Robot clubs, schools and contest teams need a fast line follower robot: a small wheeled machine that races by itself along a dark line, 19 mm wide, on a light indoor floor. It must steer through tight bends, notice an obstacle ahead, and be easy to reprogram and repair. It is sold as a kit or ready built.

Users carry it about, press on it while they plug in cables, and now and then jam a wheel. Races last up to three minutes, with practice all day on changed packs. The clubs already own the packs and chargers, so the robot must take their 11.1 V, 300 mAh lithium polymer pack (47 × 19 × 16 mm, 28 g), which has to come off without tools. Floors are dry and flat, but mats meet in small steps. Nothing needs sealing.

| Need | Target or limit |
|---|---|
| Yearly volume | 500 robots |
| Footprint, everything included | at most 250 × 160 mm |
| Mass, ready to run | at most 320 g |
| Top speed, no load, 11.1 V | at least 3.4 m/s |
| Weight on the driven wheels, for grip | at least 60% |
| Width over which the line is read | at least 60 mm |
| Obstacle noticed | at least 0.6 m ahead |
| Clearance between floor and body or screw heads | at least 3 mm |
| Push of a hand, repeated, midway between the wheels and the nose support, or on the obstacle sensor | 50 N, no lasting damage |
| Wheel jammed at full power | no damage |
| Race on one pack | 3 minutes |

# The design

## What the numbers ask for

Two wheels with a motor each steer by speed difference, so the robot can turn about a point on its own axle. At 11.1 V a 12 V, 2,500 rpm gearmotor turns at 2,500 × 11.1 / 12 = 2,312 rpm. On a 32 mm tyre that is 2,312 / 60 × π × 0.032 = 3.9 m/s.

The motor draws 1 A when stalled. Its torque is then at most 12 V × 1 A / 262 rad/s = 46 N·mm, or 2.9 N at the tread. The hardest load is the hand: 50 N on a long, flat body.

## Getting two motors, two wheels and a long nose into the footprint

| Choice | Alternative | Why it loses |
|---|---|---|
| Gearmotors reach 14 mm into hollow hubs | Wheels wholly outboard of the motors | Adds 2 × 14 mm to 137 mm: 165 mm, over the limit. Moving the motors inward instead leaves 5 mm between their tags, too little for the leads |
| Motors on top of the plate | Plate on top of the motors | Wheel load would press the motors into their seats, which is better, but the plate rises 18 mm and everything under the nose must hang that much lower |
| Line sensors 174 mm ahead of the axle | About 200 mm | With casters at 195 mm, the spine sees 50 × 195 / 4 / 27.5 = 89 MPa, against 77 MPa at the chosen length, which leaves too little below 100 MPa for the window corners. The robot would also be 241 + 26 = 267 mm long, over the limit |
| Two casters, 93 mm apart | One on the centre line, behind the sensor board | A hand on the off-centre obstacle sensor falls outside the three supports and tips the robot |

At top speed, 174 mm gives 45 ms of warning. The pack lies on the spine 55 mm ahead of the axle, so two thirds of its weight rests on the wheels. Between the motors it would sit nearer the axle, but their tags and leads face that gap, and the carrier board above would bar the hand.

## A flat plate that bears a hand

The chassis is one 2 mm plate: a deck, a 41.2 mm spine and a front wing, joined by diagonal struts. Midway to the casters, the stress in the spine is (50 × 168.4 / 4) / (41.2 × 2² / 6) = 77 MPa. 6061-T6 yields at 276 MPa and bears just under 100 MPa for very many loads. A 1.5 mm plate would see 136 MPa. The spine has no slots, since two of 2.8 mm would raise its stress to 89 MPa. Window corners see more than the plain spine, so those that bear load are rounded to 1 mm.

Thickness costs ground clearance, because the motors lie on the plate: 16 − 8 − 2 leaves 6 mm under it at the axle.

## Holding a round motor whose face is inside the wheel

The motor has two tapped holes in its face, but the hub's hollow ends 0.5 mm from that face, so no mounting plate fits. A moulded holder bridges the can instead. Its bed has 0.1 mm of play a side. A rubber grip in the roof, squeezed 0.9 mm, presses the can on the deck with an estimated 60 N, still to be tested. With friction of 0.8, the rubber alone resists 60 × 0.8 × 8 = 384 N·mm, against 46.

With a hand on the spine, each wheel lifts its motor with about 14 N, 38 mm from the can's inner end. That is 530 N·mm against the grip's 60 × 11.5 = 690. A 15.8 mm can is squeezed only 0.7 mm, and any grip relaxes with time; the motor may then lift until the bed stops it, which the push test must cover. A lip behind the end cap sets the wheel 1 mm clear of the deck.

## Keeping the sensors close to the floor

Eight reflective sensors at 9.525 mm pitch span 66.7 mm, and a 19 mm line always covers at least one. The casters stand beside the board, 5 mm behind the sensor row, and hold its height. They are 11.5 mm tall, so the plate rises 1.9° toward the nose. With 5 mm spacers the board's face is 5.1 mm above the floor; sensors 1.7 mm tall leave 3.4 mm.

The obstacle sensor is a bought M18 barrel with a range of 80 cm. Its bracket holds it 26 mm above the plate, so the line sensor's plug can be pulled out beneath the ring nut.

## Pieces and how 500 robots a year are made

| Piece | Material | Process | What it asks of the shape |
|---|---|---|---|
| Chassis | aluminium 6061-T6, 2 mm | laser-cut, brushed, painted | one thickness, clearance holes only |
| Bracket | aluminium 5052-H32, 2 mm | laser-cut, bent once, painted | inside radius of one thickness, holes clear of the bend |
| Motor holder | ABS | injection-moulded | 1° draft, no undercuts, 2 mm walls |
| Motor grip | EPDM, 40 Shore A | die-cut from adhesive strip | stock thickness |
| Hub | aluminium 6061-T6 | turned, drilled, tapped | hollow open at one end |
| Tyre | silicone, 30 Shore A | compression-moulded | plain sleeve, flash at an end face |
| Two circuit boards | FR4, 1.6 mm | etched, parts soldered | copper clear of screw heads |

One holder serves both sides, turned half round. Bought parts are the gearmotors, capacitors, casters, obstacle sensor with ring nuts, pack, pad, strap, nose foam, cable clip, standoffs, spacers, wire, fasteners and the boards' electronic parts, among them a controller that is reprogrammed over USB and a dual motor driver.

## Order of assembly

1. Solder a capacitor and leads to each motor.
2. Lay the motors on the deck; set the holders, with their grips stuck in, over them; fit four M3 screws each, with washers and lock nuts.
3. Slide on the hubs, tighten the set screws on the shafts' flats, then stretch on the tyres, which cover the screws.
4. Fit the casters, line sensor board, bracket and obstacle sensor.
5. Fit the standoffs and the carrier board.
6. Stick on the nose foam, clip and pad, and the strap's middle under the spine. Put on the pack, close the strap over it, and connect the cables.

## Check against the brief

| Target | Verdict |
|---|---|
| 500 a year | met: no process above needs more volume |
| 250 × 160 mm | met: about 241 × 137 mm, with the nose's foam |
| 320 g | to be tested: 291 g, summed over the pieces, leaves 29 g for the boards' electronic parts |
| 3.4 m/s | met: 3.9 m/s |
| 60% on the wheels | to be tested: estimated 75% |
| 60 mm reading width | met: 66.7 mm |
| Obstacle at 0.6 m | to be tested: rated 0.8 m, but dark obstacles reflect less |
| 3 mm clearance | missed at worst: 3.1 mm under the sensor board's screw heads, but 2.9 mm with a board 10% too thick, so the spacers must shrink to 4.5 mm; 3.2 mm under the casters' housings and 3.5 mm under the two rearmost screw heads |
| Steps between mats | to be tested: the buyer must say how high they are, as the line sensors, 3.4 mm above the floor and ahead of the casters' balls, strike any higher |
| 50 N push | to be tested: 77 MPa in the spine and 107 MPa in the bracket, whose 5052-H32 bears about 117 MPa for very many loads, but the window corners, though rounded, and the bracket's screw holes see more. Work these out before release; a 2.5 mm bracket would see 68 MPa |
| Jammed wheel | to be tested: 1.05 A on a full pack, against the driver's 1.2 A; a resettable fuse for each motor, on the carrier board but not in the model yet, should then trip |
| 3 minute race | met: 0.3 Ah / 2.3 A is over 7 minutes, even with both motors stalled; the motors' heat in a day's practice is still to be tested |
| Pack off without tools | met: the strap opens by hand, and the pack peels off its hook-and-loop pad |

The M3 screws have button heads, 1.65 mm high, which leaves 6 − 27 × tan 1.9° − 1.65 = 3.5 mm under the two rearmost. Pan heads, 2.4 mm high, would leave 2.7 mm. The casters' balls stand out 3.5 mm; tilt takes 0.2 mm of that and the ball's play 0.1 mm, which leaves 3.2 mm under the housings. Balls that stand out 2.5 mm would leave 2.2 mm. They are 10 mm wide, so that the housing's rim is 0.25 mm narrower than the ball; with a 9 mm ball it would be only 0.02 mm. The sensor board's screw heads have 11.5 − 5 − 1.6 − 1.6 = 3.3 mm, less 0.1 mm each for tilt and play. A new tyre stretches slightly over 32 mm, which I don't count, since it wears. With 0.4 mm worn off the tread, the rearmost heads are down to 3 mm and the tyres must be changed.

Other weak spots, which I accept unless they are marked open:

- The tail touches the floor at about 7°, so steep ramps strand the robot.
- From top speed it needs at least 3.9² / (2 × 9.8 × 0.75) = 1.0 m to stop, with friction of 1, which is more than the obstacle sensor sees. Courses with obstacles must be run slower, below √(2 × 9.8 × 0.75 × 0.6) = 3.0 m/s. Open: the controller must hold that limit, and the buyer must say whether it will do.
- Reversing at full speed on a full pack draws 25.2 / 12 = 2.1 A for a moment, over the driver's continuous rating but under its 3.2 A peak. Open: the controller must keep it within the time allowed for that peak.
- The ears behind the wheels have webs only 0.9 mm wide; they carry no load.
- The tyre must be rolled back to reach the set screw.
- The sensor plugs have no key, so one put on backwards misplaces supply and ground. Open: they need keyed connectors.
- Radio noise from the motors is unmeasured. Open: it must be measured before any robot is sold.

Two risks I don't accept. A crash can tear the pack loose and set it alight, so a hook-and-loop strap through the windows beside the spine holds it. The nose's edge can cut a child, so soft foam covers it, 20 mm thick in front.

To the buyer: whether 20 mm of foam is enough is still to be tested at top speed, and children shouldn't try the robot before. Another 8 mm would fit the length limit.

design.py (build123d, millimetres) builds the pieces and their assembly, and ends with product, the parts list, where each made piece names the folder of its shop programs. Its other words: bodies: what moves as one, the first standing still; joins: how the copies of a body hold; joints: a tree, each at 0 in the pose drawn; rolls: how it runs on the floor; cables: drawn only; order: each copy with the way it comes from, and how far; show: about six seconds of the product at work; slack: loose by nature, but captive; along: threaded on before the wire is fixed; yearly: how many are made in a year; spec: the ratings, loads, sizes and flows of such a product.

FILE: design.py
"""Fast line follower robot: a flat chassis, two driven wheels, two ball casters and an eight-channel line sensor."""
from math import asin, atan2, degrees, hypot, radians, tan

from build123d import *

# Places on the robot: x along the axle, y from the axle toward the nose, z up from the chassis' underside.

SHEET = 2  # the chassis' thickness, which bears a hand on the spine again and again
M3_CLEAR, M2_CLEAR = 3.4, 2.4
BOARD_T, HEADER_PITCH = 1.6, 2.54  # standard pin headers

# Chassis, right half, from tail to nose
DECK_X, SPINE_X, EAR_X, WING_X = 44.5, 20.6, 58, 59.2
DECK_REAR, DECK_FRONT, WING_REAR, WING_FRONT = -34.2, 27.8, 147, 177.8
TAIL = [(0, -40.4), (2.2, -38), (1.4, -37), (4.2, DECK_REAR), (17, DECK_REAR)]
EAR = [(37.5, -38.5), (38.5, -39.2), (53, -39.2), (EAR_X, -34.3), (EAR_X, -31.4), (53, -26.4), (52.3, -27.1),
       (51.9, -26.1), (50.8, -25.1), (51.2, -24.6), (48.2, -21.5), (46.5, -21.5)]
DECK = [(DECK_X, -19.5), (DECK_X, 16.3), (43.2, 16.3), (DECK_X, 19.4), (DECK_X, 22.8), (39.6, DECK_FRONT), (39, DECK_FRONT)]
SPINE = [(SPINE_X, 73), (SPINE_X, 122), (28, WING_REAR)]
WING = [(30.5, WING_REAR), (37.4, 150), (39, 153.2), (51.1, 158.4), (54.1, 157.2), (56, 158.1), (57.1, 160.5),
        (WING_X, 162.1), (WING_X, 170.3), (56.7, 172.4), (55, 175.2), (42, WING_FRONT), (36, WING_FRONT)]
NOSE = [(33, 176.5), (25.5, 176.5), (13.6, 179.2), (2, 179.2), (0, 181.3)]
STRUT_WINDOWS = [[(SPINE_X, DECK_FRONT), (36.4, DECK_FRONT), (28.4, 47)], [(SPINE_X, 34.5), (27.2, 50), (SPINE_X, 66.2)],
                 [(SPINE_X, 128.4), (26, WING_REAR), (SPINE_X, WING_REAR)]]
EAR_WINDOWS = [[(37.8, -37.6), (31.5, -34.3), (29, -35.7)],
               [(27.6, -35.4), (30.1, -34.1), (17, -32.6), (17, -33.2)]]  # 0.9 of web between the two
EAR_STAR = [(54.6, -32.7), (50.2, -30.1), (51.3, -28.4), (50.2, -28.5), (49.1, -27.8), (47.9, -29), (43.5, -26.6),
            (43.5, -29.2), (45.8, -30.6), (45.8, -38), (48.1, -36.4), (48.1, -31.9), (50.2, -32.9)]
CROSS_Y, CROSS_ARM = -5.9, [(4, 4.1), (7.9, 4.1), (14.9, 16.1), (13.3, 19.5)]
NOSE_SLOT = [(15.2, 162.1), (20.5, 166), (20.5, 171)]
SPARE_HOLES = [(16.2, -29.4), (22.5, -21.1), (16.2, -0.5), (22.5, 23.9)]
TIP_R = 0.8  # blunts the points at nose and tail
CORNER_R = 1  # eases the stress at the spine and in the windows that bear load

# Gearmotor: 16 mm can, 15.8 at the least, with a 3 mm D-shaft
MOTOR_D, MOTOR_L, GEARBOX_L, MOTOR_X = 16, 40, 13, 59.5  # lengths and the place of its face
SHAFT_D, SHAFT_PLAY, SHAFT_L, SHAFT_IN, FLAT_L, FLAT_R = 3, 0.02, 7.8, 6, 6.3, 1
TAG_Y, TAG_W, TAG_T, TAG_L = 4.5, 2, 0.4, 3
FACE_TAP_PITCH, FACE_TAP_L = 11, 4  # its two M2 face holes stay unused
AXLE_Z = SHEET + MOTOR_D / 2

# Ceramic disc capacitor across each motor's tags, which shorts the brushes' noise before it reaches the leads
DISC_D, DISC_T, DISC_RISE, LEAD_D, SOLDER_GAP = 5, 2.5, 3.5, 0.5, 0.04

# Motor holder: its feet seat on the deck, and a rubber grip in its roof presses the motor down with 60 N
HOLDER_X, HOLDER_PITCH = 28, (23.5, 28.5)
WALL, FOOT_T, LUG_R, DRAFT = 2, 2.5, 4, 1
BED_R = MOTOR_D / 2 + 0.1  # lines the motor up with the axle without bearing on it
GRIP, GRIP_X, GRIP_SQUEEZE, GRIP_ROOM = (18, 8, 4), 3, 0.9, 0.5  # self-adhesive EPDM of 40 Shore A, with room to bulge
WAIST = (14, 26)  # room for the standoffs
LIP = 1.5  # the motor's end cap seats against it, which sets the wheel clear of the deck
HOLDER_L, HOLDER_W = (pitch + 2 * LUG_R for pitch in HOLDER_PITCH)
MOTOR_SEAT = MOTOR_X - MOTOR_L - HOLDER_X
GRIP_Z = MOTOR_D - GRIP_SQUEEZE

# Wheel
HUB_X, HUB_L, HUB_D, FLANGE_D, FLANGE_T, HUB_CHAMFER = 45.5, 23, 23, 26.5, 1.5, 0.3
HOLLOW_D, HOLLOW_L = 19, 14.5  # the gearbox reaches into it
FACE_HOLES, FACE_HOLE_D, FACE_HOLE_L, FACE_PCD = 6, 3, 2.5, 14
SET_D, SET_L, SET_Z, SET_DRILL, SET_OVERRUN = 4, 8, 18, 3.3, 1.2  # M4 set screw
TYRE_D, TYRE_W = 32, 19
TYRE_BORE = HUB_D - 1  # silicone of 30 Shore A, stretched on

# Ball caster
CASTER_X, CASTER_Y, CASTER_D, BALL_D = 46.7, 168.4, 14, 10
CASTER_H, CASTER_RIM_D, CASTER_RIM_R = 8, 12, 0.8
BALL_DROP, BALL_PLAY, STUD_L = 6.5, 0.1, 8  # the ball stands out 3.5, which keeps the housing clear of the floor

# Line sensor board; its own y points to the tail, as it hangs face down
ARRAY_L, ARRAY_W, ARRAY_Y = 75, 12.7, 170
ARRAY_HOLES, ARRAY_SPARE_HOLES, ARRAY_HOLE_D = [(-35, 3.7), (35, 3.7)], [(-20.7, 4), (-16.3, 4)], 2.2
CHANNELS, SENSOR_PITCH, SENSOR_Y = 8, 9.525, -3.6
ARRAY_HEADER, RIBBON_WAYS = (-9.2, 2.5), CHANNELS + 3  # first pin; signals, emitter switch, +5 V, ground
SPACER_D, SPACER_H = 7, 5  # holds the sensors 3.4 above the floor

# Carrier board, and the first pin of each connector on it
CARRIER_Y, CARRIER_PITCH = -2.6, (50.5, 45)
CARRIER_L, CARRIER_W, CARRIER_R, CARRIER_HOLE_D = 59, 51, 3, 3.2
STANDOFF_H, STANDOFF_AF, STANDOFF_TAP = 25, 5.5, 10
RIBBON_HEADER, OBSTACLE_HEADER, BATTERY_SOCKET = (-9.6, 22), (-19, 22), (-25, 16)
TERMINAL_X, TERMINAL_Y, TERMINAL_PITCH, SOCKET_PITCH = 7, -20, 3.5, 2.5
CARRIER_Z = SHEET + STANDOFF_H

# Obstacle sensor with an M18 x 1 barrel, and its bracket
BARREL_D, BARREL_PITCH, BARREL_L, BARREL_Y, THREAD_DEPTH = 18, 1, 43, 130, 0.12
CAP_D, CAP_T, GLAND_D, GLAND_L, TRIMMER_D, TRIMMER_X = 17.5, 2, 4, 7, 3, 5
RING_AF, RING_T, LENS_D, LENS_PITCH = 24, 5, 6, 7.5
BRACKET_X, BRACKET_Y, BRACKET_PITCH = 20, 154.6, 14.5
BRACKET_T, BRACKET_W, BRACKET_REAR, BRACKET_FRONT, BRACKET_R, BEND_R = 2, 24, 7.5, 9.5, 2, 2
BARREL_Z, BARREL_CLEAR = 26, 18.5  # high enough to pull the line sensor's plug under the ring nut

# Battery on its hook-and-loop pad, and the latching clip that takes the pull of both sensors' wires
BATTERY, BATTERY_Y, PAD = (16, 47, 19), 55, (14, 40, 2.5)
STRAP, STRAP_Y = (16, 1.5), 50  # width and thickness; it runs through the windows beside the spine
CLIP, CLIP_Y, CLIP_WALL, CLIP_SLOT, CLIP_BARB = (22, 8), 97, 1.2, 1, 0.6
WIRE_D, OBSTACLE_WAYS = 1.2, 3  # the clip squeezes each wire by 0.2

# Nose foam: thickness ahead of the nose, the rear of the lip that sticks on the wing, and the foam's bottom and top
FOAM_L, FOAM_T, FOAM_REAR, FOAM_Z = 118, 20, 172, (-7, 8)

# Fasteners: thread, pitch, screw length, head diameter and height, lock nut across flats, its hexagon's height and its collar's
M3 = dict(d=3, pitch=0.5, length=10, head_d=5.7, head_h=1.65, af=5.5, nut_h=2.4, collar_h=1.6, key=2)  # low heads, for ground clearance
M2 = dict(d=2, pitch=0.4, length=12, head_d=4, head_h=1.6, af=4, nut_h=1.8, collar_h=1)
WASHER_D, WASHER_BORE, WASHER_T = 7, 3.2, 0.5  # ISO 7089 M3, spreads each nut's load on the holder's foot

# The casters are taller than the room under the axle, so the nose stands a little high.
BALL_BELOW_AXLE = AXLE_Z + BALL_DROP
RAKE = degrees(atan2(BALL_BELOW_AXLE, CASTER_Y) - asin((TYRE_D - BALL_D) / 2 / hypot(CASTER_Y, BALL_BELOW_AXLE)))
STANCE = Pos(0, 0, TYRE_D / 2) * Rot(RAKE, 0, 0) * Pos(0, 0, -AXLE_Z)

SIDES = (-1, 1)
BASE, TOP = (Align.CENTER, Align.CENTER, Align.MIN), (Align.CENTER, Align.CENTER, Align.MAX)


def both_sides(points):
    return [(side * x, y) for side in SIDES for x, y in points]


def corners(pitch, x=0, y=0):
    return [(x + i * pitch[0] / 2, y + j * pitch[1] / 2) for i in SIDES for j in SIDES]


HOLDER_SCREWS = both_sides(corners(HOLDER_PITCH, x=HOLDER_X))
STANDOFFS = corners(CARRIER_PITCH, y=CARRIER_Y)
BRACKET_SCREWS = [(-BRACKET_X + side * BRACKET_PITCH / 2, BRACKET_Y) for side in SIDES]
CASTERS = both_sides([(CASTER_X, CASTER_Y)])
ARRAY_SCREWS = [(x, ARRAY_Y - y) for x, y in ARRAY_HOLES]


def make_chassis():
    cross = [[(x, CROSS_Y + way * y) for x, y in CROSS_ARM] for way in SIDES]
    nose_slot = [(0, NOSE_SLOT[0][1]), *NOSE_SLOT, (0, NOSE_SLOT[-1][1])]
    rounded = both_sides([*SPINE, *NOSE_SLOT, *(corner for window in STRUT_WINDOWS + cross for corner in window)])
    with BuildPart() as chassis:
        with BuildSketch() as plan:
            Polygon(*TAIL, *EAR, *DECK, *SPINE, *WING, *NOSE, align=None)
            for window in [*STRUT_WINDOWS, *EAR_WINDOWS, EAR_STAR, *cross, nose_slot]:
                Polygon(*window, align=None, mode=Mode.SUBTRACT)
            mirror(about=Plane.YZ)
            fillet([plan.vertices().sort_by(Axis.Y)[end] for end in (0, -1)], TIP_R)
            with Locations(*HOLDER_SCREWS, *STANDOFFS, *CASTERS, *both_sides(BRACKET_SCREWS + SPARE_HOLES)):
                Circle(M3_CLEAR / 2, mode=Mode.SUBTRACT)
            with Locations(*ARRAY_SCREWS):
                Circle(M2_CLEAR / 2, mode=Mode.SUBTRACT)
        extrude(amount=SHEET)
        fillet(chassis.edges().filter_by(Axis.Z).filter_by(
            lambda edge: any(hypot(edge.center().X - x, edge.center().Y - y) < 0.1 for x, y in rounded)), CORNER_R)
    return chassis.part


def arch(radius, start, end):
    """A U along x about the motor's axis, from the deck up, with draft on its sides and ends."""
    height, slope = MOTOR_D / 2 + radius, tan(radians(DRAFT))
    with BuildPart() as solid:
        with BuildSketch(Plane.YZ.offset(start)):
            with BuildLine():
                crown = CenterArc((0, MOTOR_D / 2), radius, DRAFT, 180 - 2 * DRAFT)
                foot = (crown @ 0).X + (crown @ 0).Y * slope
                Polyline(crown @ 1, (-foot, 0), (foot, 0), crown @ 0)
            make_face()
        extrude(amount=end - start)
        with BuildSketch(Plane.XZ), Locations((start, 0)):
            Trapezoid(end - start, 2 * height, 90 - DRAFT, align=Align.MIN)
        extrude(amount=2 * radius, both=True, mode=Mode.INTERSECT)
    return solid.part


def grip_box(wall):
    """The grip's pocket in the roof or, with a wall, the hump over it."""
    room = GRIP_ROOM + wall
    with BuildPart() as box:
        with BuildSketch(Plane.XY.offset(GRIP_Z + GRIP[2] + wall)), Locations((GRIP_X, 0)):
            RectangleRounded(GRIP[0] + 2 * room, GRIP[1] + 2 * room, room + GRIP_ROOM)
        extrude(amount=-MOTOR_D / 2, taper=-DRAFT)
        fillet(box.edges().group_by(Axis.Z)[-1], room)
    return box.part


def motor_tunnel(reach):
    """The motor's bed, the narrower way out for its leads, and the grip's pocket."""
    seat = MOTOR_SEAT - MOTOR_D * tan(radians(DRAFT))
    return arch(BED_R, seat, reach) + arch(BED_R - LIP, -reach, 0) + grip_box(0)


def make_motor_holder():
    """z = 0 is the deck; +x points to the wheel."""
    with BuildPart() as holder:
        add(arch(BED_R + WALL, MOTOR_SEAT - WALL, HOLDER_L / 2))
        add(grip_box(WALL))
        fillet(holder.edges(Select.NEW), WALL / 4)
        with BuildSketch() as feet:
            RectangleRounded(HOLDER_L, HOLDER_W, LUG_R)
            with GridLocations(0, WAIST[1] + HOLDER_W, 1, 2):
                RectangleRounded(WAIST[0], HOLDER_W, WALL, mode=Mode.SUBTRACT)
            fillet(feet.vertices().filter_by(lambda v: abs(v.X) < WAIST[0] / 2 + 0.1 and abs(v.Y) > HOLDER_W / 2 - 0.1), WALL / 2)
            with Locations(*corners(HOLDER_PITCH)):
                Circle(M3_CLEAR / 2, mode=Mode.SUBTRACT)
        extrude(amount=FOOT_T)
        root = holder.edges().filter_by(Axis.X).filter_by_position(Axis.Z, FOOT_T - 0.1, FOOT_T + 0.1)
        fillet(root.sort_by(lambda edge: abs(edge.center().Y))[:2], WALL / 4)
        add(motor_tunnel(HOLDER_L), mode=Mode.SUBTRACT)
    return holder.part


def make_motor_grip():
    with BuildPart() as grip:
        with BuildSketch():
            RectangleRounded(*GRIP[:2], GRIP_ROOM)
        extrude(amount=GRIP[2])
    return grip.part


def drilled(d, depth):
    """A blind hole from z = 0 down, ending in the drill's 118 degree point."""
    with BuildPart() as hole:
        with BuildSketch(Plane.XZ):
            Polygon((0, 0), (0, -depth - 0.3 * d), (d / 2, -depth), (d / 2, 0), align=None)
        revolve()
    return hole.part


def make_hub():
    """z = 0 is the open end; the set screw comes from +x."""
    rim, seat = FLANGE_D / 2, HUB_D / 2
    with BuildPart() as hub:
        with BuildSketch(Plane.XZ) as section:
            Polygon((HOLLOW_D / 2, 0), (rim, 0), (rim, FLANGE_T), (seat, FLANGE_T), (seat, HUB_L - FLANGE_T), (rim, HUB_L - FLANGE_T),
                    (rim, HUB_L), (SHAFT_D / 2, HUB_L), (SHAFT_D / 2, HOLLOW_L), (HOLLOW_D / 2, HOLLOW_L), align=None)
            chamfer(section.vertices().group_by(Axis.X)[-1], HUB_CHAMFER)
        revolve()
        with Locations((0, 0, HUB_L)), PolarLocations(FACE_PCD / 2, FACE_HOLES, start_angle=180 / FACE_HOLES):
            add(drilled(FACE_HOLE_D, FACE_HOLE_L), mode=Mode.SUBTRACT)
        with Locations(Plane.YZ.offset(seat) * Pos(0, SET_Z)):
            Cylinder(SET_D / 2, seat, align=TOP, mode=Mode.SUBTRACT)
            add(drilled(SET_DRILL, seat + SET_OVERRUN), mode=Mode.SUBTRACT)
    return hub.part


def ring(outside, bore, height):
    with BuildPart() as sleeve:
        Cylinder(outside / 2, height, align=BASE)
        Hole(bore / 2)
    return sleeve.part


def make_tyre():
    return ring(TYRE_D, TYRE_BORE, TYRE_W)


def make_bracket():
    """The origin lies under the foot, between its screws."""
    with BuildPart() as bracket:
        with BuildSketch(Plane.YZ) as section:
            Polygon((-BRACKET_REAR, 0), (BRACKET_FRONT, 0), (BRACKET_FRONT, BARREL_Z), (BRACKET_FRONT - BRACKET_T, BARREL_Z),
                    (BRACKET_FRONT - BRACKET_T, BRACKET_T), (-BRACKET_REAR, BRACKET_T), align=None)
            fillet(section.vertices().sort_by_distance((BRACKET_FRONT, 0))[0], BEND_R + BRACKET_T)
            fillet(section.vertices().sort_by_distance((BRACKET_FRONT - BRACKET_T, BRACKET_T))[0], BEND_R)
        extrude(amount=BRACKET_W / 2, both=True)
        fillet(bracket.edges().filter_by(Axis.Z).group_by(Axis.Y)[0], BRACKET_R)
        with Locations(Plane.XZ.offset(-BRACKET_FRONT) * Pos(0, BARREL_Z)):
            Cylinder(BRACKET_W / 2, BRACKET_T, align=BASE)
            Hole(BARREL_CLEAR / 2)
        with GridLocations(BRACKET_PITCH, 0, 2, 1):
            Hole(M3_CLEAR / 2, BRACKET_T)
    return bracket.part


def make_sensor_board():
    with BuildPart() as board:
        Box(ARRAY_L, ARRAY_W, BOARD_T, align=BASE)
        with Locations(*ARRAY_HOLES, *ARRAY_SPARE_HOLES):
            Hole(ARRAY_HOLE_D / 2)
    return board.part


def make_carrier_board():
    with BuildPart() as board:
        with BuildSketch():
            RectangleRounded(CARRIER_L, CARRIER_W, CARRIER_R)
        extrude(amount=BOARD_T)
        with Locations(*corners(CARRIER_PITCH)):
            Hole(CARRIER_HOLE_D / 2)
    return board.part


# Bought parts

def make_gearmotor():
    """z = 0 is the gearbox's face."""
    with BuildPart() as motor:
        Cylinder(MOTOR_D / 2, MOTOR_L, align=TOP)
        chamfer(motor.edges().filter_by(GeomType.CIRCLE), 0.4)
        with Locations((0, 0, -GEARBOX_L)):
            Torus(MOTOR_D / 2, 0.3, mode=Mode.SUBTRACT)
        Hole(SHAFT_D / 2 + SHAFT_PLAY, SHAFT_IN)
        with GridLocations(FACE_TAP_PITCH, 0, 2, 1):
            Hole(M2["d"] / 2, FACE_TAP_L)
        with Locations(*[(0, side * TAG_Y, -MOTOR_L) for side in SIDES]):
            Box(TAG_W, TAG_T, TAG_L, align=TOP)
    return motor.part


def make_motor_shaft():
    with BuildPart() as shaft:
        with Locations((0, 0, SHAFT_L)):
            Cylinder((SHAFT_D - SHAFT_PLAY) / 2, SHAFT_L + SHAFT_IN - 0.1, align=TOP)
        with Locations((FLAT_R, 0, SHAFT_L)):
            Box(SHAFT_D, SHAFT_D, FLAT_L, align=(Align.MIN, Align.CENTER, Align.MAX), mode=Mode.SUBTRACT)
    return shaft.part


def make_capacitor():
    """The origin lies between the motor's tags; the leads are spread to lie along them."""
    spread = TAG_Y - TAG_T / 2 - SOLDER_GAP - LEAD_D / 2
    with BuildPart() as capacitor:
        with BuildLine() as lead:
            FilletPolyline((-TAG_W / 2, spread), (TAG_W / 2, spread), (DISC_RISE, DISC_D / 4), radius=2 * LEAD_D)
        with BuildSketch(Plane(lead.line @ 0, z_dir=lead.line % 0)):
            Circle(LEAD_D / 2)
        sweep()
        mirror(about=Plane.XZ)
        with Locations((DISC_RISE, 0)):
            Cylinder(DISC_D / 2, DISC_T)
        fillet(capacitor.faces().filter_by(Plane.XY).edges(), DISC_T / 3)
    return capacitor.part


def make_caster_housing():
    with BuildPart() as housing:
        Cone(CASTER_RIM_D / 2, CASTER_D / 2, CASTER_H, align=TOP)
        fillet(housing.edges().group_by(Axis.Z)[0], CASTER_RIM_R)
        Cylinder(M3["d"] / 2, STUD_L, align=BASE)
        with Locations((0, 0, -BALL_DROP)):
            Sphere(BALL_D / 2 + BALL_PLAY, mode=Mode.SUBTRACT)
    return housing.part


def make_caster_ball():
    with BuildPart() as ball:
        Sphere(BALL_D / 2)
    return ball.part


def make_obstacle_sensor():
    """z = 0 is the barrel's rear end; the lenses look along +z."""
    with BuildPart() as barrel:
        with BuildSketch(Plane.XZ):
            flanks = [(BARREL_D / 2 - THREAD_DEPTH * (k % 2), k * BARREL_PITCH / 2) for k in range(2 * BARREL_L // BARREL_PITCH + 1)]
            Polygon((0, 0), *flanks, (0, BARREL_L), align=None)  # the thread, as shallow rings
        revolve()
        with Locations((0, 0, BARREL_L)), GridLocations(LENS_PITCH, 0, 2, 1):
            Hole(LENS_D / 2, 1)
    return barrel.part


def make_sensor_cap():
    with BuildPart() as cap:
        Cylinder(CAP_D / 2, CAP_T, align=TOP)
        Cylinder(GLAND_D / 2, CAP_T + GLAND_L, align=TOP)
        with Locations((0, 0, -CAP_T)), GridLocations(2 * TRIMMER_X, 0, 2, 1):
            Hole(TRIMMER_D / 2, CAP_T / 2)  # range trimmer and indicator
    return cap.part


def hexagon(af, bore, height):
    with BuildPart() as nut:
        with BuildSketch():
            RegularPolygon(af / 2, 6, major_radius=False)
            Circle(bore / 2, mode=Mode.SUBTRACT)
        extrude(amount=height)
    return nut.part


def make_lock_nut(d, af, nut_h, collar_h, **_):
    """Nylon-insert nut."""
    with BuildPart() as nut:
        add(hexagon(af, d, nut_h))
        with Locations((0, 0, nut_h)):
            Cone(0.47 * af, 0.4 * af, collar_h, align=BASE)
        Hole(d / 2)
    return nut.part

def make_screw(d, length, head_d, head_h, key=0, **_):
    """Pan head with a cross recess, ISO 7045, or button head with a hexagon socket for the key, ISO 7380-1."""
    with BuildPart() as screw:
        Cylinder(head_d / 2, head_h, align=BASE)
        fillet(screw.edges().group_by(Axis.Z)[-1], 0.6 * head_h)
        Cylinder(d / 2, length, align=TOP)
        if key:
            with BuildSketch(Plane.XY.offset(head_h)):
                RegularPolygon(key / 2, 6, major_radius=False)
            extrude(amount=-2 * head_h / 3, mode=Mode.SUBTRACT)
        else:
            for plane in (Plane.XZ, Plane.YZ):
                with BuildSketch(plane):
                    Polygon((-d / 2, head_h), (-d / 6, head_h / 4), (d / 6, head_h / 4), (d / 2, head_h), align=None)
                extrude(amount=d / 8, both=True, mode=Mode.SUBTRACT)
    return screw.part


def make_set_screw():
    with BuildPart() as screw:
        Cylinder(SET_D / 2, SET_L, align=TOP)
        chamfer(screw.edges().group_by(Axis.Z)[0], 0.45)
        with BuildSketch():
            RegularPolygon(SET_D / 4, 6, major_radius=False)
        extrude(amount=-SET_D / 2, mode=Mode.SUBTRACT)
    return screw.part


def make_battery():
    with BuildPart() as pack:
        Box(*BATTERY, align=BASE)
        fillet(pack.edges(), 1)
    return pack.part


def make_pad():
    with BuildPart() as pad:
        Box(*PAD, align=BASE)
    return pad.part


def make_battery_strap():
    """The strap's length over the pack and down through the windows; z = 0 is the chassis' underside."""
    with BuildPart() as strap:
        with BuildSketch(Plane.XZ):
            for t, mode in ((STRAP[1], Mode.ADD), (0, Mode.SUBTRACT)):
                foot, shoulder, top = SPINE_X + t, BATTERY[0] / 2 + t / 2, SHEET + PAD[2] + BATTERY[2] + t
                Polygon((-foot, 0), (foot, 0), (foot, SHEET), (shoulder, top), (-shoulder, top), (-foot, SHEET), align=None, mode=mode)
        extrude(amount=STRAP[0] / 2, both=True)
    return strap.part


def make_strap_sling():
    """The strap's length under the spine."""
    with BuildPart() as sling:
        Box(2 * (SPINE_X + STRAP[1]), *STRAP, align=TOP)
    return sling.part


def make_nose_foam():
    """An L along the nose, in the chassis' own place."""
    tip, (low, high) = NOSE[-1][1], FOAM_Z
    with BuildPart() as foam:
        with BuildSketch(Plane.YZ):
            Polygon((FOAM_REAR, SHEET), (tip, SHEET), (tip, low), (tip + FOAM_T, low), (tip + FOAM_T, high), (FOAM_REAR, high), align=None)
        extrude(amount=FOAM_L / 2, both=True)
    return foam.part

def make_cable_clip():
    """Its lid hinges at -x, shuts on the wires and latches under a barb at +x."""
    end, lid = CLIP[0] / 2, CLIP_WALL + CLIP_SLOT
    post, top = end - CLIP_WALL, lid + CLIP_WALL
    with BuildPart() as clip:
        with BuildSketch(Plane.XZ):
            Polygon((-end, 0), (end, 0), (end, top + CLIP_WALL), (post, top + CLIP_WALL), (post - CLIP_BARB, top), (-end, top), align=None)
            Polygon((-post, CLIP_WALL), (post, CLIP_WALL), (post, top), (post - CLIP_BARB / 3, top), (post - CLIP_BARB / 3, lid), (-post, lid),
                    align=None, mode=Mode.SUBTRACT)
        extrude(amount=CLIP[1] / 2, both=True)
    return clip.part


def on(x, y, z):
    return STANCE * Pos(x, y, z)


def axle(side, x):
    """x out along the axle, with z pointing outward and x up."""
    return STANCE * Plane((side * x, 0, AXLE_Z), x_dir=(0, 0, 1), z_dir=(side, 0, 0)).location


def barrel_axis(y):
    return on(-BRACKET_X, y, SHEET + BARREL_Z) * Rot(-90, 0, 0)


def holder_place(side):
    return on(side * HOLDER_X, 0, SHEET) * Rot(0, 0, 90 - 90 * side)


FLIP = Rot(180, 0, 0)
UPRIGHT_Y = BRACKET_Y + BRACKET_FRONT

if __name__ == "__main__":
    motor, shaft, holder, hub, tyre, set_screw = make_gearmotor(), make_motor_shaft(), make_motor_holder(), make_hub(), make_tyre(), make_set_screw()
    housing, ball, screw, small_screw = make_caster_housing(), make_caster_ball(), make_screw(**M3), make_screw(**M2)
    nut, small_nut = make_lock_nut(**M3), make_lock_nut(**M2)
    ring_nut, standoff = hexagon(RING_AF, BARREL_D, RING_T), hexagon(STANDOFF_AF, M3["d"], STANDOFF_H)
    spacer, washer = ring(SPACER_D, ARRAY_HOLE_D, SPACER_H), ring(WASHER_D, WASHER_BORE, WASHER_T)
    grip, capacitor, caster_nut = make_motor_grip(), make_capacitor(), hexagon(M3["af"], M3["d"], M3["nut_h"])
    assembly = Compound(children=[
        STANCE * make_chassis(),  # Chassis-1
        *[axle(side, MOTOR_X) * motor for side in SIDES],  # Gearmotor
        *[axle(side, MOTOR_X) * shaft for side in SIDES],  # Motor shaft
        *[axle(side, MOTOR_X - MOTOR_L - TAG_L / 2) * capacitor for side in SIDES],  # Suppression capacitor
        *[holder_place(side) * holder for side in SIDES],  # Motor holder
        *[holder_place(side) * Pos(GRIP_X, 0, GRIP_Z) * grip for side in SIDES],  # Motor grip
        *[axle(side, HUB_X) * hub for side in SIDES],  # Hub
        *[axle(side, HUB_X + SET_Z) * Plane.YZ.offset(FLAT_R + SET_L).location * set_screw for side in SIDES],  # Set screw
        *[axle(side, HUB_X + HUB_L - FLANGE_T - TYRE_W) * tyre for side in SIDES],  # Tyre
        *[on(x, y, 0) * housing for x, y in CASTERS],  # Caster housing
        *[on(x, y, -BALL_DROP) * ball for x, y in CASTERS],  # Caster ball
        on(0, ARRAY_Y, -SPACER_H) * FLIP * make_sensor_board(),  # Sensor board-1
        *[on(x, y, -SPACER_H) * spacer for x, y in ARRAY_SCREWS],  # Spacer
        *[on(x, y, -SPACER_H - BOARD_T) * FLIP * small_screw for x, y in ARRAY_SCREWS],  # Small screw
        *[on(x, y, SHEET) * small_nut for x, y in ARRAY_SCREWS],  # Small nut
        on(-BRACKET_X, BRACKET_Y, SHEET) * make_bracket(),  # Bracket-1
        barrel_axis(BARREL_Y) * make_obstacle_sensor(),  # Obstacle sensor-1
        barrel_axis(BARREL_Y) * make_sensor_cap(),  # Sensor cap-1
        *[barrel_axis(y) * Rot(0, 0, 30) * ring_nut for y in (UPRIGHT_Y - BRACKET_T - RING_T, UPRIGHT_Y)],  # Ring nut
        *[on(x, y, SHEET) * standoff for x, y in STANDOFFS],  # Standoff
        on(0, CARRIER_Y, CARRIER_Z) * make_carrier_board(),  # Carrier board-1
        *[on(x, y, 0) * FLIP * screw for x, y in HOLDER_SCREWS + BRACKET_SCREWS + STANDOFFS],  # Screw
        *[on(x, y, CARRIER_Z + BOARD_T) * screw for x, y in STANDOFFS],  # Screw
        *[on(x, y, SHEET + FOOT_T) * washer for x, y in HOLDER_SCREWS],  # Washer
        *[on(x, y, SHEET + FOOT_T + WASHER_T) * nut for x, y in HOLDER_SCREWS],  # Nut
        *[on(x, y, SHEET + BRACKET_T) * nut for x, y in BRACKET_SCREWS],  # Nut
        *[on(x, y, SHEET) * caster_nut for x, y in CASTERS],  # Caster nut
        on(0, CLIP_Y, SHEET) * make_cable_clip(),  # Cable clip-1
        on(0, BATTERY_Y, SHEET) * make_pad(),  # Battery pad-1
        on(0, BATTERY_Y, SHEET + PAD[2]) * make_battery(),  # Battery-1
        on(0, STRAP_Y, 0) * make_battery_strap(),  # Battery strap-1
        on(0, STRAP_Y, 0) * make_strap_sling(),  # Strap sling-1
        STANCE * make_nose_foam(),  # Nose foam-1
    ])


def at(x, y, z):
    return list(on(x, y, z).position)


def way(x, y, z):
    return list(Vector(x, y, z).normalized().rotate(Axis.X, RAKE))


def copies(name, first=1, last=2):
    return [f"{name}-{k}" for k in range(first, last + 1)]


def thread(d, pitch, start, end, male=False):
    return [{"male": male, "d": d, "pitch": pitch, "from": [0, 0, start], "to": [0, 0, end]}]


def cable(d, colour, *stations):
    return {"d": d, "finish": f"{colour} plastic", "through": [["frame", at(*point), way(*heading)] for point, heading in stations]}


UPWARD, DOWNWARD, AHEAD, ASTERN, LEFT, RIGHT = (0, 0, 1), (0, 0, -1), (0, 1, 0), (0, -1, 0), (-1, 0, 0), (1, 0, 0)
PLUG_H, HEADER_H = 14, 2.5
PIN_Z, ARRAY_PIN_Z = CARRIER_Z + BOARD_T + HEADER_H, HEADER_H - SPACER_H
BATTERY_TOP, CLIP_Z = SHEET + PAD[2] + BATTERY[2], SHEET + CLIP_WALL + CLIP_SLOT / 2
RIBBON_COLOURS = ["brown", "red", "orange", "yellow", "green", "blue", "purple", "grey", "white", "red", "black"]


def into_plug(x, y, z):
    return ((x, y, z + PLUG_H), DOWNWARD), ((x, y, z), DOWNWARD)


def lane(k):
    return (k - (OBSTACLE_WAYS + RIBBON_WAYS - 1) / 2) * HEADER_PITCH / 2


def along_spine(x, y, k):
    """From a pin of the carrier through the clip, in an arch over the battery, which peels off sideways under it."""
    return (((x, y, PIN_Z), UPWARD), ((x, y, PIN_Z + PLUG_H), UPWARD), ((lane(k), 35, PIN_Z + PLUG_H + 5), AHEAD),
            ((lane(k), 78, BATTERY_TOP + 8), (0, 1, -2)), *[((lane(k), CLIP_Y + side * CLIP[1] / 2, CLIP_Z), AHEAD) for side in SIDES])


def ribbon_wire(k):
    pin, place = k * HEADER_PITCH, OBSTACLE_WAYS + k
    return cable(WIRE_D, RIBBON_COLOURS[k], *along_spine(RIBBON_HEADER[0] + pin, CARRIER_Y + RIBBON_HEADER[1], place),
                 ((lane(place) + 1, 161, ARRAY_PIN_Z + PLUG_H + 5), AHEAD), *into_plug(ARRAY_HEADER[0] + pin, ARRAY_Y - ARRAY_HEADER[1], ARRAY_PIN_Z))


def motor_lead(side, pole):
    x, y = side * TERMINAL_X + pole * TERMINAL_PITCH / 2, CARRIER_Y + TERMINAL_Y
    return cable(1.3, "red" if pole < 0 else "black", ((side * (MOTOR_X - MOTOR_L - TAG_L), side * pole * TAG_Y, AXLE_Z), (-side, 0, 1)),
                 ((x + side * 5, -14, CARRIER_Z - 6), ASTERN), ((x, y - 8.5, CARRIER_Z), UPWARD), ((x, y - 2, PIN_Z), AHEAD))


def battery_lead(k):
    """It runs under the carrier and up round its left edge."""
    step, x, y = k * SOCKET_PITCH, BATTERY_SOCKET[0] + k * SOCKET_PITCH, CARRIER_Y + BATTERY_SOCKET[1]
    return cable(1.6, ("red", "black")[k], ((step - 6, BATTERY_Y - BATTERY[1] / 2, BATTERY_TOP - 4), ASTERN), ((-20, y + 1 - step, CARRIER_Z - 4), LEFT),
                 ((-CARRIER_L / 2 - 4, y + 1 - step, CARRIER_Z + 1), UPWARD), ((x - 3, y + 1 - step, PIN_Z + 10 + step), RIGHT), ((x, y, PIN_Z), DOWNWARD))


def obstacle_wire(k):
    return cable(WIRE_D, ("brown", "black", "blue")[k], *along_spine(OBSTACLE_HEADER[0] + k * HEADER_PITCH, CARRIER_Y + OBSTACLE_HEADER[1], k),
                 ((lane(k) - 2, 110, BARREL_Z / 2), (-1, 1, 3)), ((k - 1 - BRACKET_X, BARREL_Y - CAP_T - GLAND_L, SHEET + BARREL_Z), (-1, 2, 0)))


UP, DOWN = way(*UPWARD), way(*DOWNWARD)
GEARMOTOR = "gearmotor 16 mm 12 V 2500 rpm, 1 A stalled, 3 mm D-shaft, round can 15.8 to 16"
CASTER = "plastic ball caster 14 mm with M3 stud, 10 mm ball standing out 3.5 mm"
HOOK_STRAP = "hook-and-loop strap 16 x 150, self-adhesive at its middle"
OBSTACLE_SENSOR = "infrared obstacle sensor M18x1 5 V 25 mA, 80 cm, NPN"
NAMED_SIDES = [(1, "left", -1), (2, "right", 1)]

product = {
    "name": "Fast line follower robot",
    "yearly": 500,
    "pieces": {
        "Chassis": {"folder": "chassis", "material": "aluminium 6061-T6", "finish": "#ee1c1c paint"},
        "Motor holder": {"folder": "motor_holder", "material": "ABS", "finish": "black plastic"},
        "Motor grip": {"folder": "motor_grip", "material": "rubber EPDM", "finish": "black rubber"},
        "Hub": {"folder": "hub", "material": "aluminium 6061-T6", "finish": "aluminium"},
        "Tyre": {"folder": "tyre", "material": "silicone", "finish": "#f52a28 plastic"},
        "Bracket": {"folder": "bracket", "material": "aluminium 5052-H32", "finish": "black paint"},
        "Sensor board": {"folder": "sensor_board", "material": "FR4", "finish": "#b01c20 plastic"},
        "Carrier board": {"folder": "carrier_board", "material": "FR4", "finish": "#b01c20 plastic"},
        "Gearmotor": {"bought": GEARMOTOR, "material": "steel", "finish": "zinc steel", "grams": 26},
        "Motor shaft": {"bought": GEARMOTOR, "material": "steel", "finish": "stainless steel", "grams": 1},
        "Suppression capacitor": {"bought": "ceramic disc capacitor 100 nF 50 V, tinned copper leads", "material": "ceramic", "finish": "#8c3b28 plastic", "grams": 0.2},
        "Caster housing": {"bought": CASTER, "material": "PA6", "finish": "#f0dcdc plastic", "grams": 0.8, "threads": thread(M3["d"], M3["pitch"], 0, STUD_L, male=True)},
        "Caster ball": {"bought": CASTER, "material": "acetal (POM)", "finish": "#e2d9d0 plastic", "grams": 0.7},
        "Obstacle sensor": {"bought": OBSTACLE_SENSOR, "material": "ABS", "finish": "#f8a81c plastic", "grams": 14, "threads": thread(BARREL_D, BARREL_PITCH, BARREL_L, 0, male=True)},
        "Sensor cap": {"bought": OBSTACLE_SENSOR, "material": "ABS", "finish": "black plastic", "grams": 1},
        "Ring nut": {"bought": "plastic lock nut M18x1", "material": "PA6", "finish": "black plastic", "grams": 1.4, "threads": thread(BARREL_D, BARREL_PITCH, 0, RING_T)},
        "Standoff": {"bought": "nylon hexagon standoff M3 x 25, tapped 10 deep at both ends", "material": "PA6", "finish": "black plastic", "grams": 0.6,
                     "threads": thread(M3["d"], M3["pitch"], 0, STANDOFF_TAP) + thread(M3["d"], M3["pitch"], STANDOFF_H, STANDOFF_H - STANDOFF_TAP)},
        "Spacer": {"bought": "nylon spacer 7 x 2.2 x 5", "material": "PA6", "finish": "black plastic", "grams": 0.2},
        "Battery": {"bought": "LiPo battery pack 11.1 V 300 mAh with 6 A protection circuit", "finish": "black plastic", "grams": 28},
        "Battery pad": {"bought": "self-adhesive hook-and-loop pad 14 x 40", "material": "fabric", "finish": "black fabric", "grams": 0.5},
        "Battery strap": {"bought": HOOK_STRAP, "material": "fabric", "finish": "black fabric", "grams": 1},
        "Strap sling": {"bought": HOOK_STRAP, "material": "fabric", "finish": "black fabric", "grams": 0.5},
        "Nose foam": {"bought": "soft polyurethane foam edge guard, L-section, 20 thick, 118 long, self-adhesive lip", "finish": "black rubber", "grams": 2},
        "Cable clip": {"bought": "self-adhesive latching flat cable clip 22 x 8", "material": "PA6", "finish": "black plastic", "grams": 0.6},
        "Screw": {"bought": "button head screw M3 x 10 with 2 mm hexagon socket", "material": "steel", "finish": "zinc steel", "grams": 0.8,
                  "threads": thread(M3["d"], M3["pitch"], 0, -M3["length"], male=True)},
        "Small screw": {"bought": "ISO7045 M2x12"},
        "Nut": {"bought": "ISO10511 M3"},
        "Small nut": {"bought": "nylon-insert lock nut M2", "material": "steel", "finish": "zinc steel", "grams": 0.2, "threads": thread(M2["d"], M2["pitch"], 0, M2["nut_h"])},
        "Caster nut": {"bought": "plain nylon hexagon nut M3", "material": "PA6", "finish": "white plastic", "grams": 0.1,
                       "threads": thread(M3["d"], M3["pitch"], 0, M3["nut_h"])},  # run on by hand, to 0.05 N m, which the nylon stud bears
        "Washer": {"bought": "ISO7089 M3"},
        "Set screw": {"bought": "ISO4026 M4x8", "finish": "blackened steel"},
    },
    "bodies": {
        "frame": ["Chassis-1"],
        **{f"{name} wheel": [f"Motor shaft-{k}", f"Hub-{k}", f"Set screw-{k}", f"Tyre-{k}"] for k, name, _ in NAMED_SIDES},
        **{f"{name} ball": [f"Caster ball-{k}"] for k, name, _ in NAMED_SIDES},
    },
    "joins": [
        *[[f"Motor grip-{k}", f"Motor holder-{k}", "glue"] for k in (1, 2)],  # squeezed between holder and motor, it holds the motor on the deck
        *[[f"Suppression capacitor-{k}", f"Gearmotor-{k}", "solder"] for k in (1, 2)],  # one lead on each tag, with lead-free solder
        *[[f"Tyre-{k}", f"Hub-{k}", "press"] for k in (1, 2)],
        ["Cable clip-1", "Chassis-1", "glue"], ["Battery pad-1", "Chassis-1", "glue"], ["Nose foam-1", "Chassis-1", "glue"],
        ["Strap sling-1", "Chassis-1", "glue"], ["Battery strap-1", "Strap sling-1", "glue"],  # one strap, which closes on itself over the pack
        ["Battery-1", "Battery pad-1", "glue"],  # only the loop half is stuck to the pack, which peels off the hook half for charging
    ],
    "joints": [
        *[{"name": f"{name} wheel", "type": "hinge", "on": "frame", "moves": f"{name} wheel", "at": at(side * MOTOR_X, 0, AXLE_Z), "axis": [1, 0, 0]} for _, name, side in NAMED_SIDES],
        *[{"name": f"{name} ball", "type": "ball", "on": "frame", "moves": f"{name} ball", "at": at(side * CASTER_X, CASTER_Y, -BALL_DROP), "axis": [1, 0, 0], "slack": True} for _, name, side in NAMED_SIDES],
    ],
    "rolls": {"along": [0, 1, 0], "wheels": [[f"{name} {joint}", f"{piece}-{k}"] for k, name, _ in NAMED_SIDES for joint, piece in (("wheel", "Tyre"), ("ball.turn", "Caster ball"))]},
    "cables": [*map(ribbon_wire, range(RIBBON_WAYS)), *[motor_lead(side, pole) for side in SIDES for pole in SIDES],
               *map(battery_lead, range(2)), *map(obstacle_wire, range(OBSTACLE_WAYS))],
    "order": [
        {"put": ["Chassis-1"]},
        *[{"group": f"{name} motor", "steps": [{"put": [f"Gearmotor-{k}", f"Motor shaft-{k}"]}, {"put": [f"Suppression capacitor-{k}"], "from": [-side, 0, 0], "travel": 10}]}
          for k, name, side in NAMED_SIDES],
        *[{"put": [f"@{name} motor"], "from": UP, "travel": 25} for _, name, _ in NAMED_SIDES],
        *[{"group": f"{name} holder", "steps": [{"put": [f"Motor holder-{k}"]}, {"put": [f"Motor grip-{k}"], "from": DOWN, "travel": 25}]} for k, name, _ in NAMED_SIDES],
        *[{"put": [f"@{name} holder"], "from": UP, "travel": 25} for _, name, _ in NAMED_SIDES],
        {"put": copies("Screw", 1, 8), "from": DOWN, "travel": 12},
        {"put": copies("Washer", 1, 8), "from": UP, "travel": 20},
        {"put": copies("Nut", 1, 8), "from": UP, "travel": 20},
        *[{"put": [f"Hub-{k}"], "from": [side, 0, 0], "travel": 30} for k, _, side in NAMED_SIDES],
        {"put": copies("Set screw"), "from": UP, "travel": 15},
        *[{"put": [f"Tyre-{k}"], "from": [side, 0, 0], "travel": 30} for k, _, side in NAMED_SIDES],
        *[{"put": [f"Caster housing-{k}", f"Caster ball-{k}"], "from": DOWN, "travel": 12} for k in (1, 2)],
        {"put": copies("Caster nut"), "from": UP, "travel": 10},
        {"put": copies("Spacer"), "from": DOWN, "travel": 12},
        {"put": ["Sensor board-1"], "from": DOWN, "travel": 15},
        {"put": copies("Small screw"), "from": DOWN, "travel": 15},
        {"put": copies("Small nut"), "from": UP, "travel": 10},
        {"put": ["Bracket-1"], "from": UP, "travel": 15},
        {"put": copies("Screw", 9, 10), "from": DOWN, "travel": 12},
        {"put": copies("Nut", 9, 10), "from": UP, "travel": 35},
        {"group": "obstacle sensor", "steps": [{"put": ["Obstacle sensor-1", "Sensor cap-1"]}, {"put": ["Ring nut-1"], "from": way(*AHEAD), "travel": 25}]},
        {"put": ["@obstacle sensor"], "from": way(*ASTERN), "travel": 30},
        {"put": ["Ring nut-2"], "from": way(*AHEAD), "travel": 25},
        {"put": copies("Standoff", 1, 4), "from": UP, "travel": 25},
        {"put": copies("Screw", 11, 14), "from": DOWN, "travel": 12},
        {"put": ["Carrier board-1"], "from": UP, "travel": 20},
        {"put": copies("Screw", 15, 18), "from": UP, "travel": 25},
        {"put": ["Nose foam-1"], "from": way(*AHEAD), "travel": 30},
        {"put": ["Cable clip-1"], "from": UP, "travel": 40},
        {"put": ["Battery pad-1"], "from": UP, "travel": 40},
        {"put": ["Strap sling-1"], "from": DOWN, "travel": 15},
        {"put": ["Battery-1"], "from": UP, "travel": 40},
        {"put": ["Battery strap-1"], "from": UP, "travel": 40},
    ],
    "show": [{"light": True, "seconds": 1}, {"move": {"roll": 200}, "seconds": 2.5}, {"move": {"roll": 400}, "seconds": 2.5}],
    "spec": {"size": [137, 241, None], "grams": 291, "volts": 11.1,
             "loads": [{"on": "Chassis-1", "newtons": 50, "way": DOWN, "at": at(0, CASTER_Y / 2, SHEET)},  # a hand on the spine or on the barrel
                       {"on": "Obstacle sensor-1", "newtons": 50, "way": DOWN, "at": at(-BRACKET_X, BARREL_Y, SHEET + BARREL_Z + BARREL_D / 2)}]},
}
